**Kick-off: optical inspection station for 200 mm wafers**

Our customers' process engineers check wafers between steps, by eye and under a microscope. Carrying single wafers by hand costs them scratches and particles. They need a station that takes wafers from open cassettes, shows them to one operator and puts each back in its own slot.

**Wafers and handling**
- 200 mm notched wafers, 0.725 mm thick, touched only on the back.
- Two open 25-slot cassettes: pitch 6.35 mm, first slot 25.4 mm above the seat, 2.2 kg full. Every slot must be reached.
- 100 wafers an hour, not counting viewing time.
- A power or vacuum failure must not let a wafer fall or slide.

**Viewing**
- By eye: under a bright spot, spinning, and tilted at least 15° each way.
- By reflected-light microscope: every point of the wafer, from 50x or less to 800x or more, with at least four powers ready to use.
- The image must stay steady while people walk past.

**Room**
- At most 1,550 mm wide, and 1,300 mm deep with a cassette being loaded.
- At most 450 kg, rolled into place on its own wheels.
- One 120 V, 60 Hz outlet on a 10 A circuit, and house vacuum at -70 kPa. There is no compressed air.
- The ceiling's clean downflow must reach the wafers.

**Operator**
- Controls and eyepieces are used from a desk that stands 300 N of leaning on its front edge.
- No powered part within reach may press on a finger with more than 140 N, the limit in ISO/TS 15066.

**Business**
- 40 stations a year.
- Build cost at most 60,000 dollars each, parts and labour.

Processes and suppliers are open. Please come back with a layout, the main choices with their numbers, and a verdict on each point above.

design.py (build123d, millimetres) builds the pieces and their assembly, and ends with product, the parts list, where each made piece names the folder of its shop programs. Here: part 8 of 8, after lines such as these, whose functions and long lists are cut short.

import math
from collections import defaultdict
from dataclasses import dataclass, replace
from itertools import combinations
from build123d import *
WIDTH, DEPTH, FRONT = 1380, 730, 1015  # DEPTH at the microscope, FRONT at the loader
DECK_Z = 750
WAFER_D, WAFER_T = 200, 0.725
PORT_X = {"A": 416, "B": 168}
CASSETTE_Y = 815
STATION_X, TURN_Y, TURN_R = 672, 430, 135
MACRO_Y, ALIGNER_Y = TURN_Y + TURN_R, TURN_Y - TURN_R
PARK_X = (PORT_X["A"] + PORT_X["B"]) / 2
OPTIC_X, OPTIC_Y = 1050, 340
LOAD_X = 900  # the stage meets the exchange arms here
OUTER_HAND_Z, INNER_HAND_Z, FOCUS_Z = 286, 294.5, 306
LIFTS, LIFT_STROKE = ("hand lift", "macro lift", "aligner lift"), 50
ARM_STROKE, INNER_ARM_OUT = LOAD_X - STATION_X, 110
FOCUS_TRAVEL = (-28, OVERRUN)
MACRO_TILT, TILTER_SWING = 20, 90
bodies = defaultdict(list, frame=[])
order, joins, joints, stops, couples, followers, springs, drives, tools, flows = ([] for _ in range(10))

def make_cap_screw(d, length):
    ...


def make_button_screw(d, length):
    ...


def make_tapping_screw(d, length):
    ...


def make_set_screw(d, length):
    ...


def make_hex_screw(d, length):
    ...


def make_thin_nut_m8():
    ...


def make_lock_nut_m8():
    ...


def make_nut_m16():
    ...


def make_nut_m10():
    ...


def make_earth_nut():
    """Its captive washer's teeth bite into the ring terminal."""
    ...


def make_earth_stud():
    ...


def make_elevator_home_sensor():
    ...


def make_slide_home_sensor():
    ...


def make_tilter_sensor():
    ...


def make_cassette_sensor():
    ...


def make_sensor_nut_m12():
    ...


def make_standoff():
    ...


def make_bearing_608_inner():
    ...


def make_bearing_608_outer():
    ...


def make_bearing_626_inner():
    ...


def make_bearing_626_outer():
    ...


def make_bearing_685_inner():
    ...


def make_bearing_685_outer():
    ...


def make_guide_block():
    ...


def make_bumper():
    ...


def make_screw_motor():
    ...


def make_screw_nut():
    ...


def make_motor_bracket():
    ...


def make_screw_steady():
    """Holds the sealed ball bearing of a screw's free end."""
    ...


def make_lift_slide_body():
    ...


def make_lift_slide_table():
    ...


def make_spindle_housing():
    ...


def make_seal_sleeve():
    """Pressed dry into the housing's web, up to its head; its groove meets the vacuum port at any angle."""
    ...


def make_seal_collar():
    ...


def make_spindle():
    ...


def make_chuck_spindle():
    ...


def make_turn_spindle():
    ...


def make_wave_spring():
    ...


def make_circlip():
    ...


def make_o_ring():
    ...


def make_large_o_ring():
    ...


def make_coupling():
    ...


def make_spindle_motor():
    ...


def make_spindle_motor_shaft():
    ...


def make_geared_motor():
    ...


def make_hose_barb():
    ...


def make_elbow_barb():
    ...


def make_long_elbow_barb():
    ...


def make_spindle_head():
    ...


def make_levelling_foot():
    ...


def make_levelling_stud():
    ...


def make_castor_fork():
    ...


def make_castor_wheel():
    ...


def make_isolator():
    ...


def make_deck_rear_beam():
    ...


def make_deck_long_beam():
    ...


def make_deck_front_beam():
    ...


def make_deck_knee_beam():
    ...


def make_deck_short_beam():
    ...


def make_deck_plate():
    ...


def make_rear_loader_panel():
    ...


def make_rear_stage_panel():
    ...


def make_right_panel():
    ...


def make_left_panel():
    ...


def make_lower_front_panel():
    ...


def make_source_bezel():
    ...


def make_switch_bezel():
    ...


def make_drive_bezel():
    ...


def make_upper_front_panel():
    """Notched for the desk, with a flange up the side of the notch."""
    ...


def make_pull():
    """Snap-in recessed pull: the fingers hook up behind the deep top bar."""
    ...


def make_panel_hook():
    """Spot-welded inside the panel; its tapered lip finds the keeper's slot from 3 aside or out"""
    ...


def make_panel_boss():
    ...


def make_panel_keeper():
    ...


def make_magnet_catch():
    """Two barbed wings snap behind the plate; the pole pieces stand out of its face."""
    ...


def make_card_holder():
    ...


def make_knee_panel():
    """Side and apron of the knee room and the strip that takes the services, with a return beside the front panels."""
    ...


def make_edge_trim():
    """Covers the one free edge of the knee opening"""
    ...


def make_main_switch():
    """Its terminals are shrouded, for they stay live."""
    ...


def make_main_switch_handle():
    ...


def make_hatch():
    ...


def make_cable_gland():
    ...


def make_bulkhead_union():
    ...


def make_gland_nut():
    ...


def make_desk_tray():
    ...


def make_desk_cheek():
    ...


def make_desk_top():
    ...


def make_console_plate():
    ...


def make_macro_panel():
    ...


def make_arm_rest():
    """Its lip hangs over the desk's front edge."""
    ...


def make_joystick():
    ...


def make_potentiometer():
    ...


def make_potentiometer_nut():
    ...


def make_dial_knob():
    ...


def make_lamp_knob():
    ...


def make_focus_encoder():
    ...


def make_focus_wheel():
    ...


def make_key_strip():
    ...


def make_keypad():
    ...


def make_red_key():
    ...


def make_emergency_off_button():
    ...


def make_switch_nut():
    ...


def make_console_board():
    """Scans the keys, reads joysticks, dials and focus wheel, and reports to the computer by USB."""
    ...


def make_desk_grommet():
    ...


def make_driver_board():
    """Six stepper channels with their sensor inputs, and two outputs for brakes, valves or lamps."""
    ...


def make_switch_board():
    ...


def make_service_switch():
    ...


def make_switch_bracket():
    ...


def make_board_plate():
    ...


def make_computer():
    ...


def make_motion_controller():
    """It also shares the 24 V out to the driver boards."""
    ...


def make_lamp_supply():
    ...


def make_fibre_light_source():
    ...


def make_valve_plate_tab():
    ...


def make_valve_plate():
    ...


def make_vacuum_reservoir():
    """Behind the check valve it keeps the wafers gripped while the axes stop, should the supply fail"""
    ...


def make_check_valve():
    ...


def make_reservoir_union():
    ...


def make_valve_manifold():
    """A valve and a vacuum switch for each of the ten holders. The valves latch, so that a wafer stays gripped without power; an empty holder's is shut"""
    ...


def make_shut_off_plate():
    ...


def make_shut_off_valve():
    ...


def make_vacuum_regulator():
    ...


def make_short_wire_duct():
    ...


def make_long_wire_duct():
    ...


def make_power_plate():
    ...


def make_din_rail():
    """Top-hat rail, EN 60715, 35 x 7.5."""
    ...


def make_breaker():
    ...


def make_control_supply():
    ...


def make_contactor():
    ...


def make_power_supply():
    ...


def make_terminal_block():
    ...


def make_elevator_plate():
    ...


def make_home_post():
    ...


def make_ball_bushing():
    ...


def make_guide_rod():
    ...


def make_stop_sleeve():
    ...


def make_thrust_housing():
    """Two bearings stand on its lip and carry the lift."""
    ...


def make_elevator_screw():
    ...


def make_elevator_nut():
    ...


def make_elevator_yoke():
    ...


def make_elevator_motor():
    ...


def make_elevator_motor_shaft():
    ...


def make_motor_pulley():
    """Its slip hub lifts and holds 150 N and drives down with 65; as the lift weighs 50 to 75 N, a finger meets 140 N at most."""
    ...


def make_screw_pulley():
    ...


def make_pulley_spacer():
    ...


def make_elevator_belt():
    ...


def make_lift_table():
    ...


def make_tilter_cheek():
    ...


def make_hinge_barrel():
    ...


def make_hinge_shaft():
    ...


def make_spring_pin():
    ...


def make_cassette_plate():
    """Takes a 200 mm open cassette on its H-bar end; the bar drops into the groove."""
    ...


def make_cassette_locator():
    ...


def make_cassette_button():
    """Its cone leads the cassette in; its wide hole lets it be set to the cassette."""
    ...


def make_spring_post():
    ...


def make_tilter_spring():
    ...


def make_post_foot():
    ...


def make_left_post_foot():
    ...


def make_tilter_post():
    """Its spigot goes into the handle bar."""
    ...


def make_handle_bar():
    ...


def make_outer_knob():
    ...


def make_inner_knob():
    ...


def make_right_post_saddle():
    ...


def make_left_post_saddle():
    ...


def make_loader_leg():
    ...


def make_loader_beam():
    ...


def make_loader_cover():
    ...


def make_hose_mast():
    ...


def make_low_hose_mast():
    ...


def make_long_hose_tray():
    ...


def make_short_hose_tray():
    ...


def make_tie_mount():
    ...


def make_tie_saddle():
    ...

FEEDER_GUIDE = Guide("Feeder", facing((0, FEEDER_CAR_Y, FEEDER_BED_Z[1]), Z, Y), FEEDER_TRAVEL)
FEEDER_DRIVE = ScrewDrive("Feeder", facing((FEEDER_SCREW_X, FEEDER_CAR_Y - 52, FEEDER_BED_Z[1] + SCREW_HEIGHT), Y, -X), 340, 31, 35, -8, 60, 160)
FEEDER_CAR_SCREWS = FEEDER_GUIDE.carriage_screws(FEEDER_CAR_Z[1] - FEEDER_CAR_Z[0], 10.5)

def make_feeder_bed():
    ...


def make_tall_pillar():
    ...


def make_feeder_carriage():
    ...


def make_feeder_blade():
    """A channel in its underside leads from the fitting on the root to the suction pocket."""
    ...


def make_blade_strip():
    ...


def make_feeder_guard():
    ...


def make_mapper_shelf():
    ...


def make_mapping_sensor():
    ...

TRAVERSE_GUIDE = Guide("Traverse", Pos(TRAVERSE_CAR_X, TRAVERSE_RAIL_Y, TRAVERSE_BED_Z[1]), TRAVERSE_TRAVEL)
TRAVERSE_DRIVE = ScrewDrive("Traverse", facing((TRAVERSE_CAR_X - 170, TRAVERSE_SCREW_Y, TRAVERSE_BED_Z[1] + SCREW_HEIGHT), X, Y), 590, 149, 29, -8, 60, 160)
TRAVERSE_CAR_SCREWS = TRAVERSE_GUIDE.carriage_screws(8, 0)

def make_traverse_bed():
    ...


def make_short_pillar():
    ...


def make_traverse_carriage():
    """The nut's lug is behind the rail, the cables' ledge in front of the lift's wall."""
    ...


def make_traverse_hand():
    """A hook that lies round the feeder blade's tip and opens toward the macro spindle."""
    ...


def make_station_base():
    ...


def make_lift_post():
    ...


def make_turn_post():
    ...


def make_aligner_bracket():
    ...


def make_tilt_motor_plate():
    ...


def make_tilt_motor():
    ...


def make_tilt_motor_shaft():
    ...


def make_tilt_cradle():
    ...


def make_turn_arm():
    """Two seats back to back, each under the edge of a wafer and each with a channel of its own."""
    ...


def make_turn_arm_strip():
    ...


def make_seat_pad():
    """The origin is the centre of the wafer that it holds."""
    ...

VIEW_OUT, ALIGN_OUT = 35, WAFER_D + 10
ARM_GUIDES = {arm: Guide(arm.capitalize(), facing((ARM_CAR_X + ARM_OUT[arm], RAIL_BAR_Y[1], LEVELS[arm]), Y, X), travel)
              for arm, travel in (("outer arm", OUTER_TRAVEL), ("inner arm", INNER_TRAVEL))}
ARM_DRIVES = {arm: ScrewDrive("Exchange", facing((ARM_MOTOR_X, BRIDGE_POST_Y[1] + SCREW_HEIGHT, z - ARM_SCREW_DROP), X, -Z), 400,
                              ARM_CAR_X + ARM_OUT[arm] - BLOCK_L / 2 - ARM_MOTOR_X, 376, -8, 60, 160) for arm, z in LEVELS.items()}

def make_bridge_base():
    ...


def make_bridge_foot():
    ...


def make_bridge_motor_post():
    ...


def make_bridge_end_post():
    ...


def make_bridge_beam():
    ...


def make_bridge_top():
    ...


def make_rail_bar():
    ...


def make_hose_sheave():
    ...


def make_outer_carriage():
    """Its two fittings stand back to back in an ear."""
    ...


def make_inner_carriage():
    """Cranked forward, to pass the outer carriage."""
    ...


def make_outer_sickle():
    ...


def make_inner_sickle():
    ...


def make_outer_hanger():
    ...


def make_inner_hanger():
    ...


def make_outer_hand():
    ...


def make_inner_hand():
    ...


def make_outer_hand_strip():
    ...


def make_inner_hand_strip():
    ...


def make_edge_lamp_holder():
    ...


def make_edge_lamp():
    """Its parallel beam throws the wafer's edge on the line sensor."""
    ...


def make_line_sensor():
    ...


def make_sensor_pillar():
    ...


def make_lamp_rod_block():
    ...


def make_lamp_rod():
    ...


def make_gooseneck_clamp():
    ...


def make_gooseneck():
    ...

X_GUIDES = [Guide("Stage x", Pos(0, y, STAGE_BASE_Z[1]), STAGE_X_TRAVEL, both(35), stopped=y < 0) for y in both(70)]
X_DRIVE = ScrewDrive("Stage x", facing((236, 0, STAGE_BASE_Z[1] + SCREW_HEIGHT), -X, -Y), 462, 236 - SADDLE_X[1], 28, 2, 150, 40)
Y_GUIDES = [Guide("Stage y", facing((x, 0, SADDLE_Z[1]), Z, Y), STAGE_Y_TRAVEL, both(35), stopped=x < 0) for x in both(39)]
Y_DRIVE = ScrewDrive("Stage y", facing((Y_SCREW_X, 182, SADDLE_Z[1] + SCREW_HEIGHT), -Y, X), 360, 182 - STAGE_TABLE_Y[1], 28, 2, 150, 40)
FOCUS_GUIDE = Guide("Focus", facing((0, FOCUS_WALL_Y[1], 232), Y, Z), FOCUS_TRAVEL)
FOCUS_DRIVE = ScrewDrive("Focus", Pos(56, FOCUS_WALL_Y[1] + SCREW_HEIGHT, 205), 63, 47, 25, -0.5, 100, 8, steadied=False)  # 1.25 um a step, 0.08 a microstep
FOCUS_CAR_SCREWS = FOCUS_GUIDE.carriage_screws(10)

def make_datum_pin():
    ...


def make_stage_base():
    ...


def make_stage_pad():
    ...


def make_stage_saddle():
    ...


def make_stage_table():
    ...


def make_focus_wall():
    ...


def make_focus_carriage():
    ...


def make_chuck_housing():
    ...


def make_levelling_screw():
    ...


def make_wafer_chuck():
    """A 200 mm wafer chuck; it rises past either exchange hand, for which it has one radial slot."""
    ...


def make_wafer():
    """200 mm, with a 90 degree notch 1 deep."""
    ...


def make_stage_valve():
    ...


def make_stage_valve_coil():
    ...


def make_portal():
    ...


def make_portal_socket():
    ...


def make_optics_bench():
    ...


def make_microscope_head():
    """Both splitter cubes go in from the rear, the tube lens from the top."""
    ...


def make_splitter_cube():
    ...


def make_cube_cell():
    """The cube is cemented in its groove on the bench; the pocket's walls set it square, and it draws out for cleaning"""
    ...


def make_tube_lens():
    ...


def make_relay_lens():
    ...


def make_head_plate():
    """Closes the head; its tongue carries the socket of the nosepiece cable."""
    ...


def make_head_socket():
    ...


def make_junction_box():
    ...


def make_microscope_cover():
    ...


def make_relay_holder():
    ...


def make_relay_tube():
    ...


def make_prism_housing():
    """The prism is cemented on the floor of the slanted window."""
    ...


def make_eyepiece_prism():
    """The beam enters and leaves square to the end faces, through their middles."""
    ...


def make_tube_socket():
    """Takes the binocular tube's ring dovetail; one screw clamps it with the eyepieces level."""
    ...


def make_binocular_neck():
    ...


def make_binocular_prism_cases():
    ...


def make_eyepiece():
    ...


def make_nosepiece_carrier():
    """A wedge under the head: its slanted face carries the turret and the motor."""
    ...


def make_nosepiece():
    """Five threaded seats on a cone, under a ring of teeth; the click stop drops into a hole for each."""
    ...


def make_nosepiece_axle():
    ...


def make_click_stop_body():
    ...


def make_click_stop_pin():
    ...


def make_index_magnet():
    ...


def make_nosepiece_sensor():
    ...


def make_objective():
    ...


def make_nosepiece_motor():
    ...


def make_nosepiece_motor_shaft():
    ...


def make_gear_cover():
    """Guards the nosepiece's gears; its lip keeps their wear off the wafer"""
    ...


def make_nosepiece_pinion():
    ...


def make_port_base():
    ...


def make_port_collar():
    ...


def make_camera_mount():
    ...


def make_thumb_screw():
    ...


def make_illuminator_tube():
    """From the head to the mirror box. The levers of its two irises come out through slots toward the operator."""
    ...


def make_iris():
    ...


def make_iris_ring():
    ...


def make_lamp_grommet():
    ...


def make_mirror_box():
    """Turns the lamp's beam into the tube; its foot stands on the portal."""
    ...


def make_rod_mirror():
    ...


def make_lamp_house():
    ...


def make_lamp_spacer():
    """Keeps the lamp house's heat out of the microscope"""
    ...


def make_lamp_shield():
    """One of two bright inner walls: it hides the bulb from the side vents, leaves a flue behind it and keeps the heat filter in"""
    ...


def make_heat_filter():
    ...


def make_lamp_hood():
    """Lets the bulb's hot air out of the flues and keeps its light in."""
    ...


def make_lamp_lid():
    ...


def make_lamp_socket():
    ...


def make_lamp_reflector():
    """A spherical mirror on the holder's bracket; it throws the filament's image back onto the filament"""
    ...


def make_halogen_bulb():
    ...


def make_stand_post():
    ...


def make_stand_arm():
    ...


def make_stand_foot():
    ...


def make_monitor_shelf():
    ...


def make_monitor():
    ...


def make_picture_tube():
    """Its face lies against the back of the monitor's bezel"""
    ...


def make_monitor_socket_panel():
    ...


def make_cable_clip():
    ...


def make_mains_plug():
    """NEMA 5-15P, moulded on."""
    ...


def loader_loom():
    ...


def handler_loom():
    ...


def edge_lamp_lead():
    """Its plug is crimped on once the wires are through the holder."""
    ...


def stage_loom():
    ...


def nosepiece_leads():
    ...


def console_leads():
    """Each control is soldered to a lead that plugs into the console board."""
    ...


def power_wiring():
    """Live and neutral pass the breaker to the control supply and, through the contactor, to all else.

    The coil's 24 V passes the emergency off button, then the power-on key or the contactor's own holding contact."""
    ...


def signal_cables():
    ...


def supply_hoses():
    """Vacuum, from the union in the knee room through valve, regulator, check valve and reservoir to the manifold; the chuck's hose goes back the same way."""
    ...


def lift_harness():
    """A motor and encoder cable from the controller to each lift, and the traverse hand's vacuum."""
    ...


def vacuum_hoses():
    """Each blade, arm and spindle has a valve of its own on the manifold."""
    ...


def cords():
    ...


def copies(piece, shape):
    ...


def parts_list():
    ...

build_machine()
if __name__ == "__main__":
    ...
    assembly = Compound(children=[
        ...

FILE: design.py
        *copies("Board plate", make_board_plate()),  # Board plate
        *copies("Shut off plate", make_shut_off_plate()),  # Shut off plate
        *copies("Valve plate tab", make_valve_plate_tab()),  # Valve plate tab
        *copies("Earth stud", make_earth_stud()),  # Earth stud
        *copies("Earth nut", make_earth_nut()),  # Earth nut
        *copies("Tie mount", make_tie_mount()),  # Tie mount
        *copies("Tie saddle", make_tie_saddle()),  # Tie saddle
        *copies("Castor fork", make_castor_fork()),  # Castor fork
        *copies("Castor wheel", make_castor_wheel()),  # Castor wheel
        *copies("Levelling foot", make_levelling_foot()),  # Levelling foot
        *copies("Levelling stud", make_levelling_stud()),  # Levelling stud
        *copies("Nut M16", make_nut_m16()),  # Nut M16
        *copies("Nut M10", make_nut_m10()),  # Nut M10
        *copies("Hex screw M10x100", make_hex_screw(10, 100)),  # Hex screw M10x100
        *copies("Panel keeper", make_panel_keeper()),  # Panel keeper
        *copies("Magnet catch", make_magnet_catch()),  # Magnet catch
        *copies("Left post saddle", make_left_post_saddle()),  # Left post saddle
        *copies("Right post saddle", make_right_post_saddle()),  # Right post saddle
        *copies("Standoff", make_standoff()),  # Standoff
        *copies("Driver board", make_driver_board()),  # Driver board
        *copies("Power plate", make_power_plate()),  # Power plate
        *copies("DIN rail", make_din_rail()),  # DIN rail
        *copies("Terminal block", make_terminal_block()),  # Terminal block
        *copies("Breaker", make_breaker()),  # Breaker
        *copies("Control supply", make_control_supply()),  # Control supply
        *copies("Contactor", make_contactor()),  # Contactor
        *copies("Power supply", make_power_supply()),  # Power supply
        *copies("Fibre light source", make_fibre_light_source()),  # Fibre light source
        *copies("Computer", make_computer()),  # Computer
        *copies("Motion controller", make_motion_controller()),  # Motion controller
        *copies("Lamp supply", make_lamp_supply()),  # Lamp supply
        *copies("Valve plate", make_valve_plate()),  # Valve plate
        *copies("Valve manifold", make_valve_manifold()),  # Valve manifold
        *copies("Shut off valve", make_shut_off_valve()),  # Shut off valve
        *copies("Vacuum regulator", make_vacuum_regulator()),  # Vacuum regulator
        *copies("Vacuum reservoir", make_vacuum_reservoir()),  # Vacuum reservoir
        *copies("Check valve", make_check_valve()),  # Check valve
        *copies("Reservoir union", make_reservoir_union()),  # Reservoir union
        *copies("Short wire duct", make_short_wire_duct()),  # Short wire duct
        *copies("Long wire duct", make_long_wire_duct()),  # Long wire duct
        *copies("Isolator", make_isolator()),  # Isolator
        *copies("Deck rear beam", make_deck_rear_beam()),  # Deck rear beam
        *copies("Deck long beam", make_deck_long_beam()),  # Deck long beam
        *copies("Deck front beam", make_deck_front_beam()),  # Deck front beam
        *copies("Deck knee beam", make_deck_knee_beam()),  # Deck knee beam
        *copies("Deck short beam", make_deck_short_beam()),  # Deck short beam
        *copies("Deck plate", make_deck_plate()),  # Deck plate
        *copies("Loader beam", make_loader_beam()),  # Loader beam
        *copies("Loader leg", make_loader_leg()),  # Loader leg
        *copies("Loader cover", make_loader_cover()),  # Loader cover
        *copies("Hose mast", make_hose_mast()),  # Hose mast
        *copies("Low hose mast", make_low_hose_mast()),  # Low hose mast
        *copies("Traverse bed", make_traverse_bed()),  # Traverse bed
        *copies("Slide home sensor", make_slide_home_sensor()),  # Slide home sensor
        *copies("Short pillar", make_short_pillar()),  # Short pillar
        *copies("Traverse rail", TRAVERSE_GUIDE.make_rail()),  # Traverse rail
        *copies("Guide block", make_guide_block()),  # Guide block
        *copies("Bumper", make_bumper()),  # Bumper
        *copies("Traverse carriage", make_traverse_carriage()),  # Traverse carriage
        *copies("Traverse motor", make_screw_motor()),  # Traverse motor
        *copies("Traverse screw", TRAVERSE_DRIVE.make_screw()),  # Traverse screw
        *copies("Motor bracket", make_motor_bracket()),  # Motor bracket
        *copies("Traverse nut", make_screw_nut()),  # Traverse nut
        *copies("Screw steady", make_screw_steady()),  # Screw steady
        *copies("Lift slide body", make_lift_slide_body()),  # Lift slide body
        *copies("Lift slide table", make_lift_slide_table()),  # Lift slide table
        *copies("Traverse hand", make_traverse_hand()),  # Traverse hand
        *copies("Feeder bed", make_feeder_bed()),  # Feeder bed
        *copies("Tall pillar", make_tall_pillar()),  # Tall pillar
        *copies("Feeder rail", FEEDER_GUIDE.make_rail()),  # Feeder rail
        *copies("Feeder carriage", make_feeder_carriage()),  # Feeder carriage
        *copies("Feeder motor", make_screw_motor()),  # Feeder motor
        *copies("Feeder screw", FEEDER_DRIVE.make_screw()),  # Feeder screw
        *copies("Feeder nut", make_screw_nut()),  # Feeder nut
        *copies("Feeder blade", make_feeder_blade()),  # Feeder blade
        *copies("Blade strip", make_blade_strip()),  # Blade strip
        *copies("Elbow barb", make_elbow_barb()),  # Elbow barb
        *copies("Feeder guard", make_feeder_guard()),  # Feeder guard
        *copies("Mapper shelf", make_mapper_shelf()),  # Mapper shelf
        *copies("Mapping sensor", make_mapping_sensor()),  # Mapping sensor
        *copies("Long hose tray", make_long_hose_tray()),  # Long hose tray
        *copies("Short hose tray", make_short_hose_tray()),  # Short hose tray
        *copies("Station base", make_station_base()),  # Station base
        *copies("Turn post", make_turn_post()),  # Turn post
        *copies("Lift post", make_lift_post()),  # Lift post
        *copies("Aligner bracket", make_aligner_bracket()),  # Aligner bracket
        *copies("Spindle", make_spindle()),  # Spindle
        *copies("Bearing 608 inner", make_bearing_608_inner()),  # Bearing 608 inner
        *copies("Bearing 608 outer", make_bearing_608_outer()),  # Bearing 608 outer
        *copies("O ring", make_o_ring()),  # O ring
        *copies("Spindle housing", make_spindle_housing()),  # Spindle housing
        *copies("Coupling", make_coupling()),  # Coupling
        *copies("Seal sleeve", make_seal_sleeve()),  # Seal sleeve
        *copies("Wave spring", make_wave_spring()),  # Wave spring
        *copies("Circlip", make_circlip()),  # Circlip
        *copies("Levelling screw", make_levelling_screw()),  # Levelling screw
        *copies("Turn spindle", make_turn_spindle()),  # Turn spindle
        *copies("Chuck spindle", make_chuck_spindle()),  # Chuck spindle
        *copies("Chuck housing", make_chuck_housing()),  # Chuck housing
        *copies("Seal collar", make_seal_collar()),  # Seal collar
        *copies("Large O ring", make_large_o_ring()),  # Large O ring
        *copies("Geared motor", make_geared_motor()),  # Geared motor
        *copies("Geared motor shaft", make_spindle_motor_shaft()),  # Geared motor shaft
        *copies("Spindle motor", make_spindle_motor()),  # Spindle motor
        *copies("Spindle motor shaft", make_spindle_motor_shaft()),  # Spindle motor shaft
        *copies("Hose barb", make_hose_barb()),  # Hose barb
        *copies("Spindle head", make_spindle_head()),  # Spindle head
        *copies("Tilt motor plate", make_tilt_motor_plate()),  # Tilt motor plate
        *copies("Tilt motor", make_tilt_motor()),  # Tilt motor
        *copies("Tilt motor shaft", make_tilt_motor_shaft()),  # Tilt motor shaft
        *copies("Tilt cradle", make_tilt_cradle()),  # Tilt cradle
        *copies("Turn arm", make_turn_arm()),  # Turn arm
        *copies("Turn arm strip", make_turn_arm_strip()),  # Turn arm strip
        *copies("Front seat pad", make_seat_pad()),  # Front seat pad
        *copies("Rear seat pad", make_seat_pad()),  # Rear seat pad
        *copies("Stage base", make_stage_base()),  # Stage base
        *copies("Datum pin", make_datum_pin()),  # Datum pin
        *copies("Stage x rail", X_GUIDES[0].make_rail()),  # Stage x rail
        *copies("Stage saddle", make_stage_saddle()),  # Stage saddle
        *copies("Stage x motor", make_screw_motor()),  # Stage x motor
        *copies("Stage x screw", X_DRIVE.make_screw()),  # Stage x screw
        *copies("Stage x nut", make_screw_nut()),  # Stage x nut
        *copies("Stage y rail", Y_GUIDES[0].make_rail()),  # Stage y rail
        *copies("Focus wall", make_focus_wall()),  # Focus wall
        *copies("Focus rail", FOCUS_GUIDE.make_rail()),  # Focus rail
        *copies("Focus carriage", make_focus_carriage()),  # Focus carriage
        *copies("Focus motor", make_screw_motor()),  # Focus motor
        *copies("Focus screw", FOCUS_DRIVE.make_screw()),  # Focus screw
        *copies("Focus nut", make_screw_nut()),  # Focus nut
        *copies("Stage table", make_stage_table()),  # Stage table
        *copies("Stage y motor", make_screw_motor()),  # Stage y motor
        *copies("Stage y screw", Y_DRIVE.make_screw()),  # Stage y screw
        *copies("Stage y nut", make_screw_nut()),  # Stage y nut
        *copies("Wafer chuck", make_wafer_chuck()),  # Wafer chuck
        *copies("Stage valve", make_stage_valve()),  # Stage valve
        *copies("Stage valve coil", make_stage_valve_coil()),  # Stage valve coil
        *copies("Portal", make_portal()),  # Portal
        *copies("Portal socket", make_portal_socket()),  # Portal socket
        *copies("Stage pad", make_stage_pad()),  # Stage pad
        *copies("Line sensor", make_line_sensor()),  # Line sensor
        *copies("Sensor pillar", make_sensor_pillar()),  # Sensor pillar
        *copies("Bridge base", make_bridge_base()),  # Bridge base
        *copies("Bridge motor post", make_bridge_motor_post()),  # Bridge motor post
        *copies("Bridge end post", make_bridge_end_post()),  # Bridge end post
        *copies("Bridge beam", make_bridge_beam()),  # Bridge beam
        *copies("Upper rail bar", make_rail_bar()),  # Upper rail bar
        *copies("Outer arm rail", ARM_GUIDES["outer arm"].make_rail()),  # Outer arm rail
        *copies("Outer carriage", make_outer_carriage()),  # Outer carriage
        *copies("Exchange motor", make_screw_motor()),  # Exchange motor
        *copies("Exchange screw", ARM_DRIVES["outer arm"].make_screw()),  # Exchange screw
        *copies("Exchange nut", make_screw_nut()),  # Exchange nut
        *copies("Lower rail bar", make_rail_bar()),  # Lower rail bar
        *copies("Inner arm rail", ARM_GUIDES["inner arm"].make_rail()),  # Inner arm rail
        *copies("Inner carriage", make_inner_carriage()),  # Inner carriage
        *copies("Inner sickle", make_inner_sickle()),  # Inner sickle
        *copies("Inner hanger", make_inner_hanger()),  # Inner hanger
        *copies("Inner hand", make_inner_hand()),  # Inner hand
        *copies("Inner hand strip", make_inner_hand_strip()),  # Inner hand strip
        *copies("Outer sickle", make_outer_sickle()),  # Outer sickle
        *copies("Outer hanger", make_outer_hanger()),  # Outer hanger
        *copies("Outer hand", make_outer_hand()),  # Outer hand
        *copies("Outer hand strip", make_outer_hand_strip()),  # Outer hand strip
        *copies("Long elbow barb", make_long_elbow_barb()),  # Long elbow barb
        *copies("Hose sheave", make_hose_sheave()),  # Hose sheave
        *copies("Bridge top", make_bridge_top()),  # Bridge top
        *copies("Edge lamp holder", make_edge_lamp_holder()),  # Edge lamp holder
        *copies("Edge lamp", make_edge_lamp()),  # Edge lamp
        *copies("Bridge foot", make_bridge_foot()),  # Bridge foot
        *copies("Lamp rod block", make_lamp_rod_block()),  # Lamp rod block
        *copies("Lamp rod", make_lamp_rod()),  # Lamp rod
        *copies("Gooseneck clamp", make_gooseneck_clamp()),  # Gooseneck clamp
        *copies("Gooseneck", make_gooseneck()),  # Gooseneck
        *copies("Switch bracket", make_switch_bracket()),  # Switch bracket
        *copies("Switch board", make_switch_board()),  # Switch board
        *copies("Service switch", make_service_switch()),  # Service switch
        *copies("Elevator plate", make_elevator_plate()),  # Elevator plate
        *copies("Home post", make_home_post()),  # Home post
        *copies("Ball bushing", make_ball_bushing()),  # Ball bushing
        *copies("Thrust housing", make_thrust_housing()),  # Thrust housing
        *copies("Elevator screw", make_elevator_screw()),  # Elevator screw
        *copies("Pulley spacer", make_pulley_spacer()),  # Pulley spacer
        *copies("Screw pulley", make_screw_pulley()),  # Screw pulley
        *copies("Lock nut M8", make_lock_nut_m8()),  # Lock nut M8
        *copies("Elevator motor", make_elevator_motor()),  # Elevator motor
        *copies("Elevator motor shaft", make_elevator_motor_shaft()),  # Elevator motor shaft
        *copies("Motor pulley", make_motor_pulley()),  # Motor pulley
        *copies("Elevator belt", make_elevator_belt()),  # Elevator belt
        *copies("Elevator home sensor", make_elevator_home_sensor()),  # Elevator home sensor
        *copies("Sensor nut M8", make_thin_nut_m8()),  # Sensor nut M8
        *copies("Tilter sensor", make_tilter_sensor()),  # Tilter sensor
        *copies("Cassette sensor", make_cassette_sensor()),  # Cassette sensor
        *copies("Sensor nut M12", make_sensor_nut_m12()),  # Sensor nut M12
        *copies("Lift table", make_lift_table()),  # Lift table
        *copies("Guide rod", make_guide_rod()),  # Guide rod
        *copies("Stop sleeve", make_stop_sleeve()),  # Stop sleeve
        *copies("Tilter cheek", make_tilter_cheek()),  # Tilter cheek
        *copies("Cassette plate", make_cassette_plate()),  # Cassette plate
        *copies("Cassette locator", make_cassette_locator()),  # Cassette locator
        *copies("Cassette button", make_cassette_button()),  # Cassette button
        *copies("Spring post", make_spring_post()),  # Spring post
        *copies("Post foot", make_post_foot()),  # Post foot
        *copies("Left post foot", make_left_post_foot()),  # Left post foot
        *copies("Tilter post", make_tilter_post()),  # Tilter post
        *copies("Handle bar", make_handle_bar()),  # Handle bar
        *copies("Outer knob", make_outer_knob()),  # Outer knob
        *copies("Inner knob", make_inner_knob()),  # Inner knob
        *copies("Hinge barrel", make_hinge_barrel()),  # Hinge barrel
        *copies("Hinge shaft", make_hinge_shaft()),  # Hinge shaft
        *copies("Spring pin", make_spring_pin()),  # Spring pin
        *copies("Tilter spring", make_tilter_spring()),  # Tilter spring
        *copies("Elevator yoke", make_elevator_yoke()),  # Elevator yoke
        *copies("Elevator nut", make_elevator_nut()),  # Elevator nut
        *copies("Wafer", make_wafer()),  # Wafer
        *copies("Microscope head", make_microscope_head()),  # Microscope head
        *copies("Tube lens", make_tube_lens()),  # Tube lens
        *copies("Splitter cube", make_splitter_cube()),  # Splitter cube
        *copies("Head plate", make_head_plate()),  # Head plate
        *copies("Head socket", make_head_socket()),  # Head socket
        *copies("Junction box", make_junction_box()),  # Junction box
        *copies("Nosepiece carrier", make_nosepiece_carrier()),  # Nosepiece carrier
        *copies("Nosepiece motor", make_nosepiece_motor()),  # Nosepiece motor
        *copies("Nosepiece motor shaft", make_nosepiece_motor_shaft()),  # Nosepiece motor shaft
        *copies("Nosepiece pinion", make_nosepiece_pinion()),  # Nosepiece pinion
        *copies("Gear cover", make_gear_cover()),  # Gear cover
        *copies("Nosepiece", make_nosepiece()),  # Nosepiece
        *copies("Index magnet", make_index_magnet()),  # Index magnet
        *copies("Nosepiece sensor", make_nosepiece_sensor()),  # Nosepiece sensor
        *copies("Click stop body", make_click_stop_body()),  # Click stop body
        *copies("Click stop pin", make_click_stop_pin()),  # Click stop pin
        *copies("Bearing 626 inner", make_bearing_626_inner()),  # Bearing 626 inner
        *copies("Bearing 626 outer", make_bearing_626_outer()),  # Bearing 626 outer
        *copies("Bearing 685 inner", make_bearing_685_inner()),  # Bearing 685 inner
        *copies("Bearing 685 outer", make_bearing_685_outer()),  # Bearing 685 outer
        *copies("Objective", make_objective()),  # Objective
        *copies("Optics bench", make_optics_bench()),  # Optics bench
        *copies("Relay holder", make_relay_holder()),  # Relay holder
        *copies("Relay tube", make_relay_tube()),  # Relay tube
        *copies("Image field lens", make_relay_lens()),  # Image field lens
        *copies("Relay lens", make_relay_lens()),  # Relay lens
        *copies("Camera lens", make_tube_lens()),  # Camera lens
        *copies("Prism housing", make_prism_housing()),  # Prism housing
        *copies("Tube socket", make_tube_socket()),  # Tube socket
        *copies("Cube cell", make_cube_cell()),  # Cube cell
        *copies("Nosepiece axle", make_nosepiece_axle()),  # Nosepiece axle
        *copies("Eyepiece prism", make_eyepiece_prism()),  # Eyepiece prism
        *copies("Port base", make_port_base()),  # Port base
        *copies("Port collar", make_port_collar()),  # Port collar
        *copies("Camera mount", make_camera_mount()),  # Camera mount
        *copies("Thumb screw", make_thumb_screw()),  # Thumb screw
        *copies("Microscope cover", make_microscope_cover()),  # Microscope cover
        *copies("Binocular neck", make_binocular_neck()),  # Binocular neck
        *copies("Binocular prism cases", make_binocular_prism_cases()),  # Binocular prism cases
        *copies("Eyepiece", make_eyepiece()),  # Eyepiece
        *copies("Mirror box", make_mirror_box()),  # Mirror box
        *copies("Rod mirror", make_rod_mirror()),  # Rod mirror
        *copies("Collector lens", make_relay_lens()),  # Collector lens
        *copies("Illuminator tube", make_illuminator_tube()),  # Illuminator tube
        *copies("Iris", make_iris()),  # Iris
        *copies("Iris ring", make_iris_ring()),  # Iris ring
        *copies("Field lens", make_relay_lens()),  # Field lens
        *copies("Lamp house", make_lamp_house()),  # Lamp house
        *copies("Lamp spacer", make_lamp_spacer()),  # Lamp spacer
        *copies("Lamp shield", make_lamp_shield()),  # Lamp shield
        *copies("Heat filter", make_heat_filter()),  # Heat filter
        *copies("Lamp grommet", make_lamp_grommet()),  # Lamp grommet
        *copies("Lamp hood", make_lamp_hood()),  # Lamp hood
        *copies("Lamp lid", make_lamp_lid()),  # Lamp lid
        *copies("Lamp socket", make_lamp_socket()),  # Lamp socket
        *copies("Lamp reflector", make_lamp_reflector()),  # Lamp reflector
        *copies("Halogen bulb", make_halogen_bulb()),  # Halogen bulb
        *copies("Stand foot", make_stand_foot()),  # Stand foot
        *copies("Stand post", make_stand_post()),  # Stand post
        *copies("Stand arm", make_stand_arm()),  # Stand arm
        *copies("Monitor shelf", make_monitor_shelf()),  # Monitor shelf
        *copies("Cable clip", make_cable_clip()),  # Cable clip
        *copies("Monitor", make_monitor()),  # Monitor
        *copies("Picture tube", make_picture_tube()),
        *copies("Monitor socket panel", make_monitor_socket_panel()),  # Monitor socket panel
        *copies("Edge trim", make_edge_trim()),  # Edge trim
        *copies("Knee panel", make_knee_panel()),  # Knee panel
        *copies("Main switch", make_main_switch()),  # Main switch
        *copies("Main switch handle", make_main_switch_handle()),  # Main switch handle
        *copies("Mains plug", make_mains_plug()),  # Mains plug
        *copies("Cable gland", make_cable_gland()),  # Cable gland
        *copies("Bulkhead union", make_bulkhead_union()),  # Bulkhead union
        *copies("Gland nut", make_gland_nut()),  # Gland nut
        *copies("Hatch", make_hatch()),  # Hatch
        *copies("Desk tray", make_desk_tray()),  # Desk tray
        *copies("Desk top", make_desk_top()),  # Desk top
        *copies("Desk cheek", make_desk_cheek()),  # Desk cheek
        *copies("Desk grommet", make_desk_grommet()),  # Desk grommet
        *copies("Arm rest", make_arm_rest()),  # Arm rest
        *copies("Console plate", make_console_plate()),  # Console plate
        *copies("Macro panel", make_macro_panel()),  # Macro panel
        *copies("Console board", make_console_board()),  # Console board
        *copies("Joystick", make_joystick()),  # Joystick
        *copies("Potentiometer", make_potentiometer()),  # Potentiometer
        *copies("Potentiometer nut", make_potentiometer_nut()),  # Potentiometer nut
        *copies("Dial knob", make_dial_knob()),  # Dial knob
        *copies("Focus encoder", make_focus_encoder()),  # Focus encoder
        *copies("Focus wheel", make_focus_wheel()),  # Focus wheel
        *copies("Lamp knob", make_lamp_knob()),  # Lamp knob
        *copies("Key strip", make_key_strip()),  # Key strip
        *copies("Keypad", make_keypad()),  # Keypad
        *copies("Red key", make_red_key()),  # Red key
        *copies("Emergency off button", make_emergency_off_button()),  # Emergency off button
        *copies("Switch nut", make_switch_nut()),  # Switch nut
        *copies("Lower front panel", make_lower_front_panel()),  # Lower front panel
        *copies("Panel hook", make_panel_hook()),  # Panel hook
        *copies("Panel boss", make_panel_boss()),  # Panel boss
        *copies("Pull", make_pull()),  # Pull
        *copies("Upper front panel", make_upper_front_panel()),  # Upper front panel
        *copies("Left panel", make_left_panel()),  # Left panel
        *copies("Right panel", make_right_panel()),  # Right panel
        *copies("Rear loader panel", make_rear_loader_panel()),  # Rear loader panel
        *copies("Rear stage panel", make_rear_stage_panel()),  # Rear stage panel
        *copies("Card holder", make_card_holder()),  # Card holder
        *copies("Source bezel", make_source_bezel()),  # Source bezel
        *copies("Switch bezel", make_switch_bezel()),  # Switch bezel
        *copies("Drive bezel", make_drive_bezel()),  # Drive bezel
        *copies("Button screw M3x6", make_button_screw(3, 6)),  # Button screw M3x6
        *copies("Button screw M3x8", make_button_screw(3, 8)),  # Button screw M3x8
        *copies("Button screw M3x10", make_button_screw(3, 10)),  # Button screw M3x10
        *copies("Button screw M4x8", make_button_screw(4, 8)),  # Button screw M4x8
        *copies("Button screw M4x12", make_button_screw(4, 12)),  # Button screw M4x12
        *copies("Cap screw M2.5x8", make_cap_screw(2.5, 8)),  # Cap screw M2.5x8
        *copies("Cap screw M3x8", make_cap_screw(3, 8)),  # Cap screw M3x8
        *copies("Cap screw M3x10", make_cap_screw(3, 10)),  # Cap screw M3x10
        *copies("Cap screw M3x12", make_cap_screw(3, 12)),  # Cap screw M3x12
        *copies("Cap screw M3x16", make_cap_screw(3, 16)),  # Cap screw M3x16
        *copies("Cap screw M3x25", make_cap_screw(3, 25)),  # Cap screw M3x25
        *copies("Cap screw M3x35", make_cap_screw(3, 35)),  # Cap screw M3x35
        *copies("Cap screw M4x8", make_cap_screw(4, 8)),  # Cap screw M4x8
        *copies("Cap screw M4x12", make_cap_screw(4, 12)),  # Cap screw M4x12
        *copies("Cap screw M4x14", make_cap_screw(4, 14)),  # Cap screw M4x14
        *copies("Cap screw M4x16", make_cap_screw(4, 16)),  # Cap screw M4x16
        *copies("Cap screw M4x20", make_cap_screw(4, 20)),  # Cap screw M4x20
        *copies("Cap screw M4x25", make_cap_screw(4, 25)),  # Cap screw M4x25

        *copies("Cap screw M5x10", make_cap_screw(5, 10)),  # Cap screw M5x10
        *copies("Cap screw M5x16", make_cap_screw(5, 16)),  # Cap screw M5x16
        *copies("Cap screw M5x25", make_cap_screw(5, 25)),  # Cap screw M5x25
        *copies("Cap screw M6x12", make_cap_screw(6, 12)),  # Cap screw M6x12
        *copies("Cap screw M6x14", make_cap_screw(6, 14)),  # Cap screw M6x14
        *copies("Cap screw M6x18", make_cap_screw(6, 18)),  # Cap screw M6x18
        *copies("Cap screw M6x20", make_cap_screw(6, 20)),  # Cap screw M6x20
        *copies("Cap screw M6x25", make_cap_screw(6, 25)),  # Cap screw M6x25
        *copies("Cap screw M6x50", make_cap_screw(6, 50)),  # Cap screw M6x50
        *copies("Cap screw M8x55", make_cap_screw(8, 55)),  # Cap screw M8x55
        *copies("Cap screw M8x90", make_cap_screw(8, 90)),  # Cap screw M8x90
        *copies("Set screw M3x5", make_set_screw(3, 5)),  # Set screw M3x5
        *copies("Set screw M4x6", make_set_screw(4, 6)),  # Set screw M4x6
        *copies("Set screw M4x10", make_set_screw(4, 10)),  # Set screw M4x10
        *copies("Tapping screw 3.5x9.5", make_tapping_screw(3.5, 9.5)),  # Tapping screw 3.5x9.5
    ])

    product = {
        "name": "Wafer optical inspection station",
        "yearly": 40,
        "pieces": parts_list(),
        "bodies": dict(bodies),
        "joins": joins,
        "joints": joints,
        "stops": stops,
        "couples": couples,
        "followers": followers,
        "springs": springs,
        "drives": drives,
        "tools": tools,
        "carries": [{"on": ["Arm rest-1"], "newtons": 300}],  # the operator leans on the desk
        "order": order,
        # Supplies: 120 V 7 A from the mains cord through main switch, breaker and contactor, which the emergency off button drops, to the computer (150 W),
        # monitor (30 W), fibre light source (150 W), lamp supply (12 V 8.3 A) and the 24 V 20 A supply, of which 14.3 A are taken at most. The motion
        # controller (20 W) drives the three lifts (0.5 A) and shares the 24 V out to the driver boards (4 A each, fused), with their RS-485 bus.
        # Vacuum (-70 kPa) reaches the manifold through shut-off valve, regulator, check valve and reservoir; emergency off leaves it on.
        # Driver board 1: both feeders and the traverse (1.5 A), both elevators (2 A) with brakes, cassette and mapping sensors, the two tilter sensors in series, service switches.
        # Driver board 2: both exchange arms and macro tilt (1.5 A), aligner, macro spin and turn arm (1 A), edge lamp, line sensor, manifold.
        # Driver board 3: stage x, y and focus (1.5 A), chuck (1 A), nosepiece (0.7 A, head cable), stage valve.
        # Each motor's plug also takes its axis's home sensor or index.
        "harnesses": [loader_loom(), handler_loom(), edge_lamp_lead(), stage_loom(), *nosepiece_leads(), *console_leads(), *power_wiring(), *signal_cables(),
                      *supply_hoses(), lift_harness(), *vacuum_hoses(), *cords()],
        "show": [
            {"move": {"tilter B": 80, "traverse": PORT_X["A"] - PARK_X, "outer arm": VIEW_OUT, "inner arm": -INNER_ARM_OUT}, "seconds": 0.8},
            {"move": {"tilter B": 0, "stage x": 80, "stage y": 70}, "seconds": 0.7},
            {"move": {"elevator A": -110, "stage x": -80}, "seconds": 0.5},
            {"move": {"feeder A": CASSETTE_Y - MACRO_Y}, "seconds": 0.4},
            {"move": {"elevator A": -114, "nosepiece": 72}, "seconds": 0.3},
            {"move": {"feeder A": 0, "elevator B": -200, "stage y": -70}, "seconds": 0.7},
            {"move": {"hand lift": LIFT_STROKE, "nosepiece": 144, "chuck turn": 90}, "seconds": 0.3},
            {"move": {"traverse": STATION_X - PARK_X, "stage x": 0, "chuck turn": 0}, "seconds": 0.6},
            {"move": {"macro lift": LIFT_STROKE, "focus": FOCUS_TRAVEL[0]}, "seconds": 0.3},
            {"move": {"traverse": 0, "stage y": ALIGNER_Y - OPTIC_Y}, "seconds": 0.5},
            {"move": {"hand lift": 0, "macro tilt": MACRO_TILT, "macro spin": 180}, "seconds": 0.5},
            {"move": {"macro tilt": 0, "macro spin": 360}, "seconds": 0.4},
            {"move": {"macro lift": 0}, "seconds": 0.3},
            {"move": {"turn arm": 180, "outer arm": ALIGN_OUT, "inner arm": ALIGN_OUT - INNER_ARM_OUT, "feeder B": CASSETTE_Y - MACRO_Y}, "seconds": 0.6},
            {"move": {"aligner lift": LIFT_STROKE, "aligner spin": 360, "stage x": LOAD_X - OPTIC_X}, "seconds": 0.5},
            {"move": {"inner arm": -INNER_ARM_OUT, "outer arm": ARM_STROKE, "elevator B": -204}, "seconds": 0.4},
            {"move": {"aligner lift": 0}, "seconds": 0.3},
            {"move": {"inner arm": ARM_STROKE - INNER_ARM_OUT, "outer arm": 0, "feeder B": 0}, "seconds": 0.6},
        ],
        "spec": {
            "size": [WIDTH, None, None],
            "grams": 370000,
            "wafer": WAFER_D,
            "volts": 120,
            "watts": 820,
            "range_c": [15, 28],
            "flows": flows,
            "mates": [["Wafer-1", "wafer 200"], ["Wafer chuck-1", "wafer chuck 200", [OPTIC_X, OPTIC_Y, DECK_Z + FOCUS_Z], [0, 0, 1]]],
        },
    }
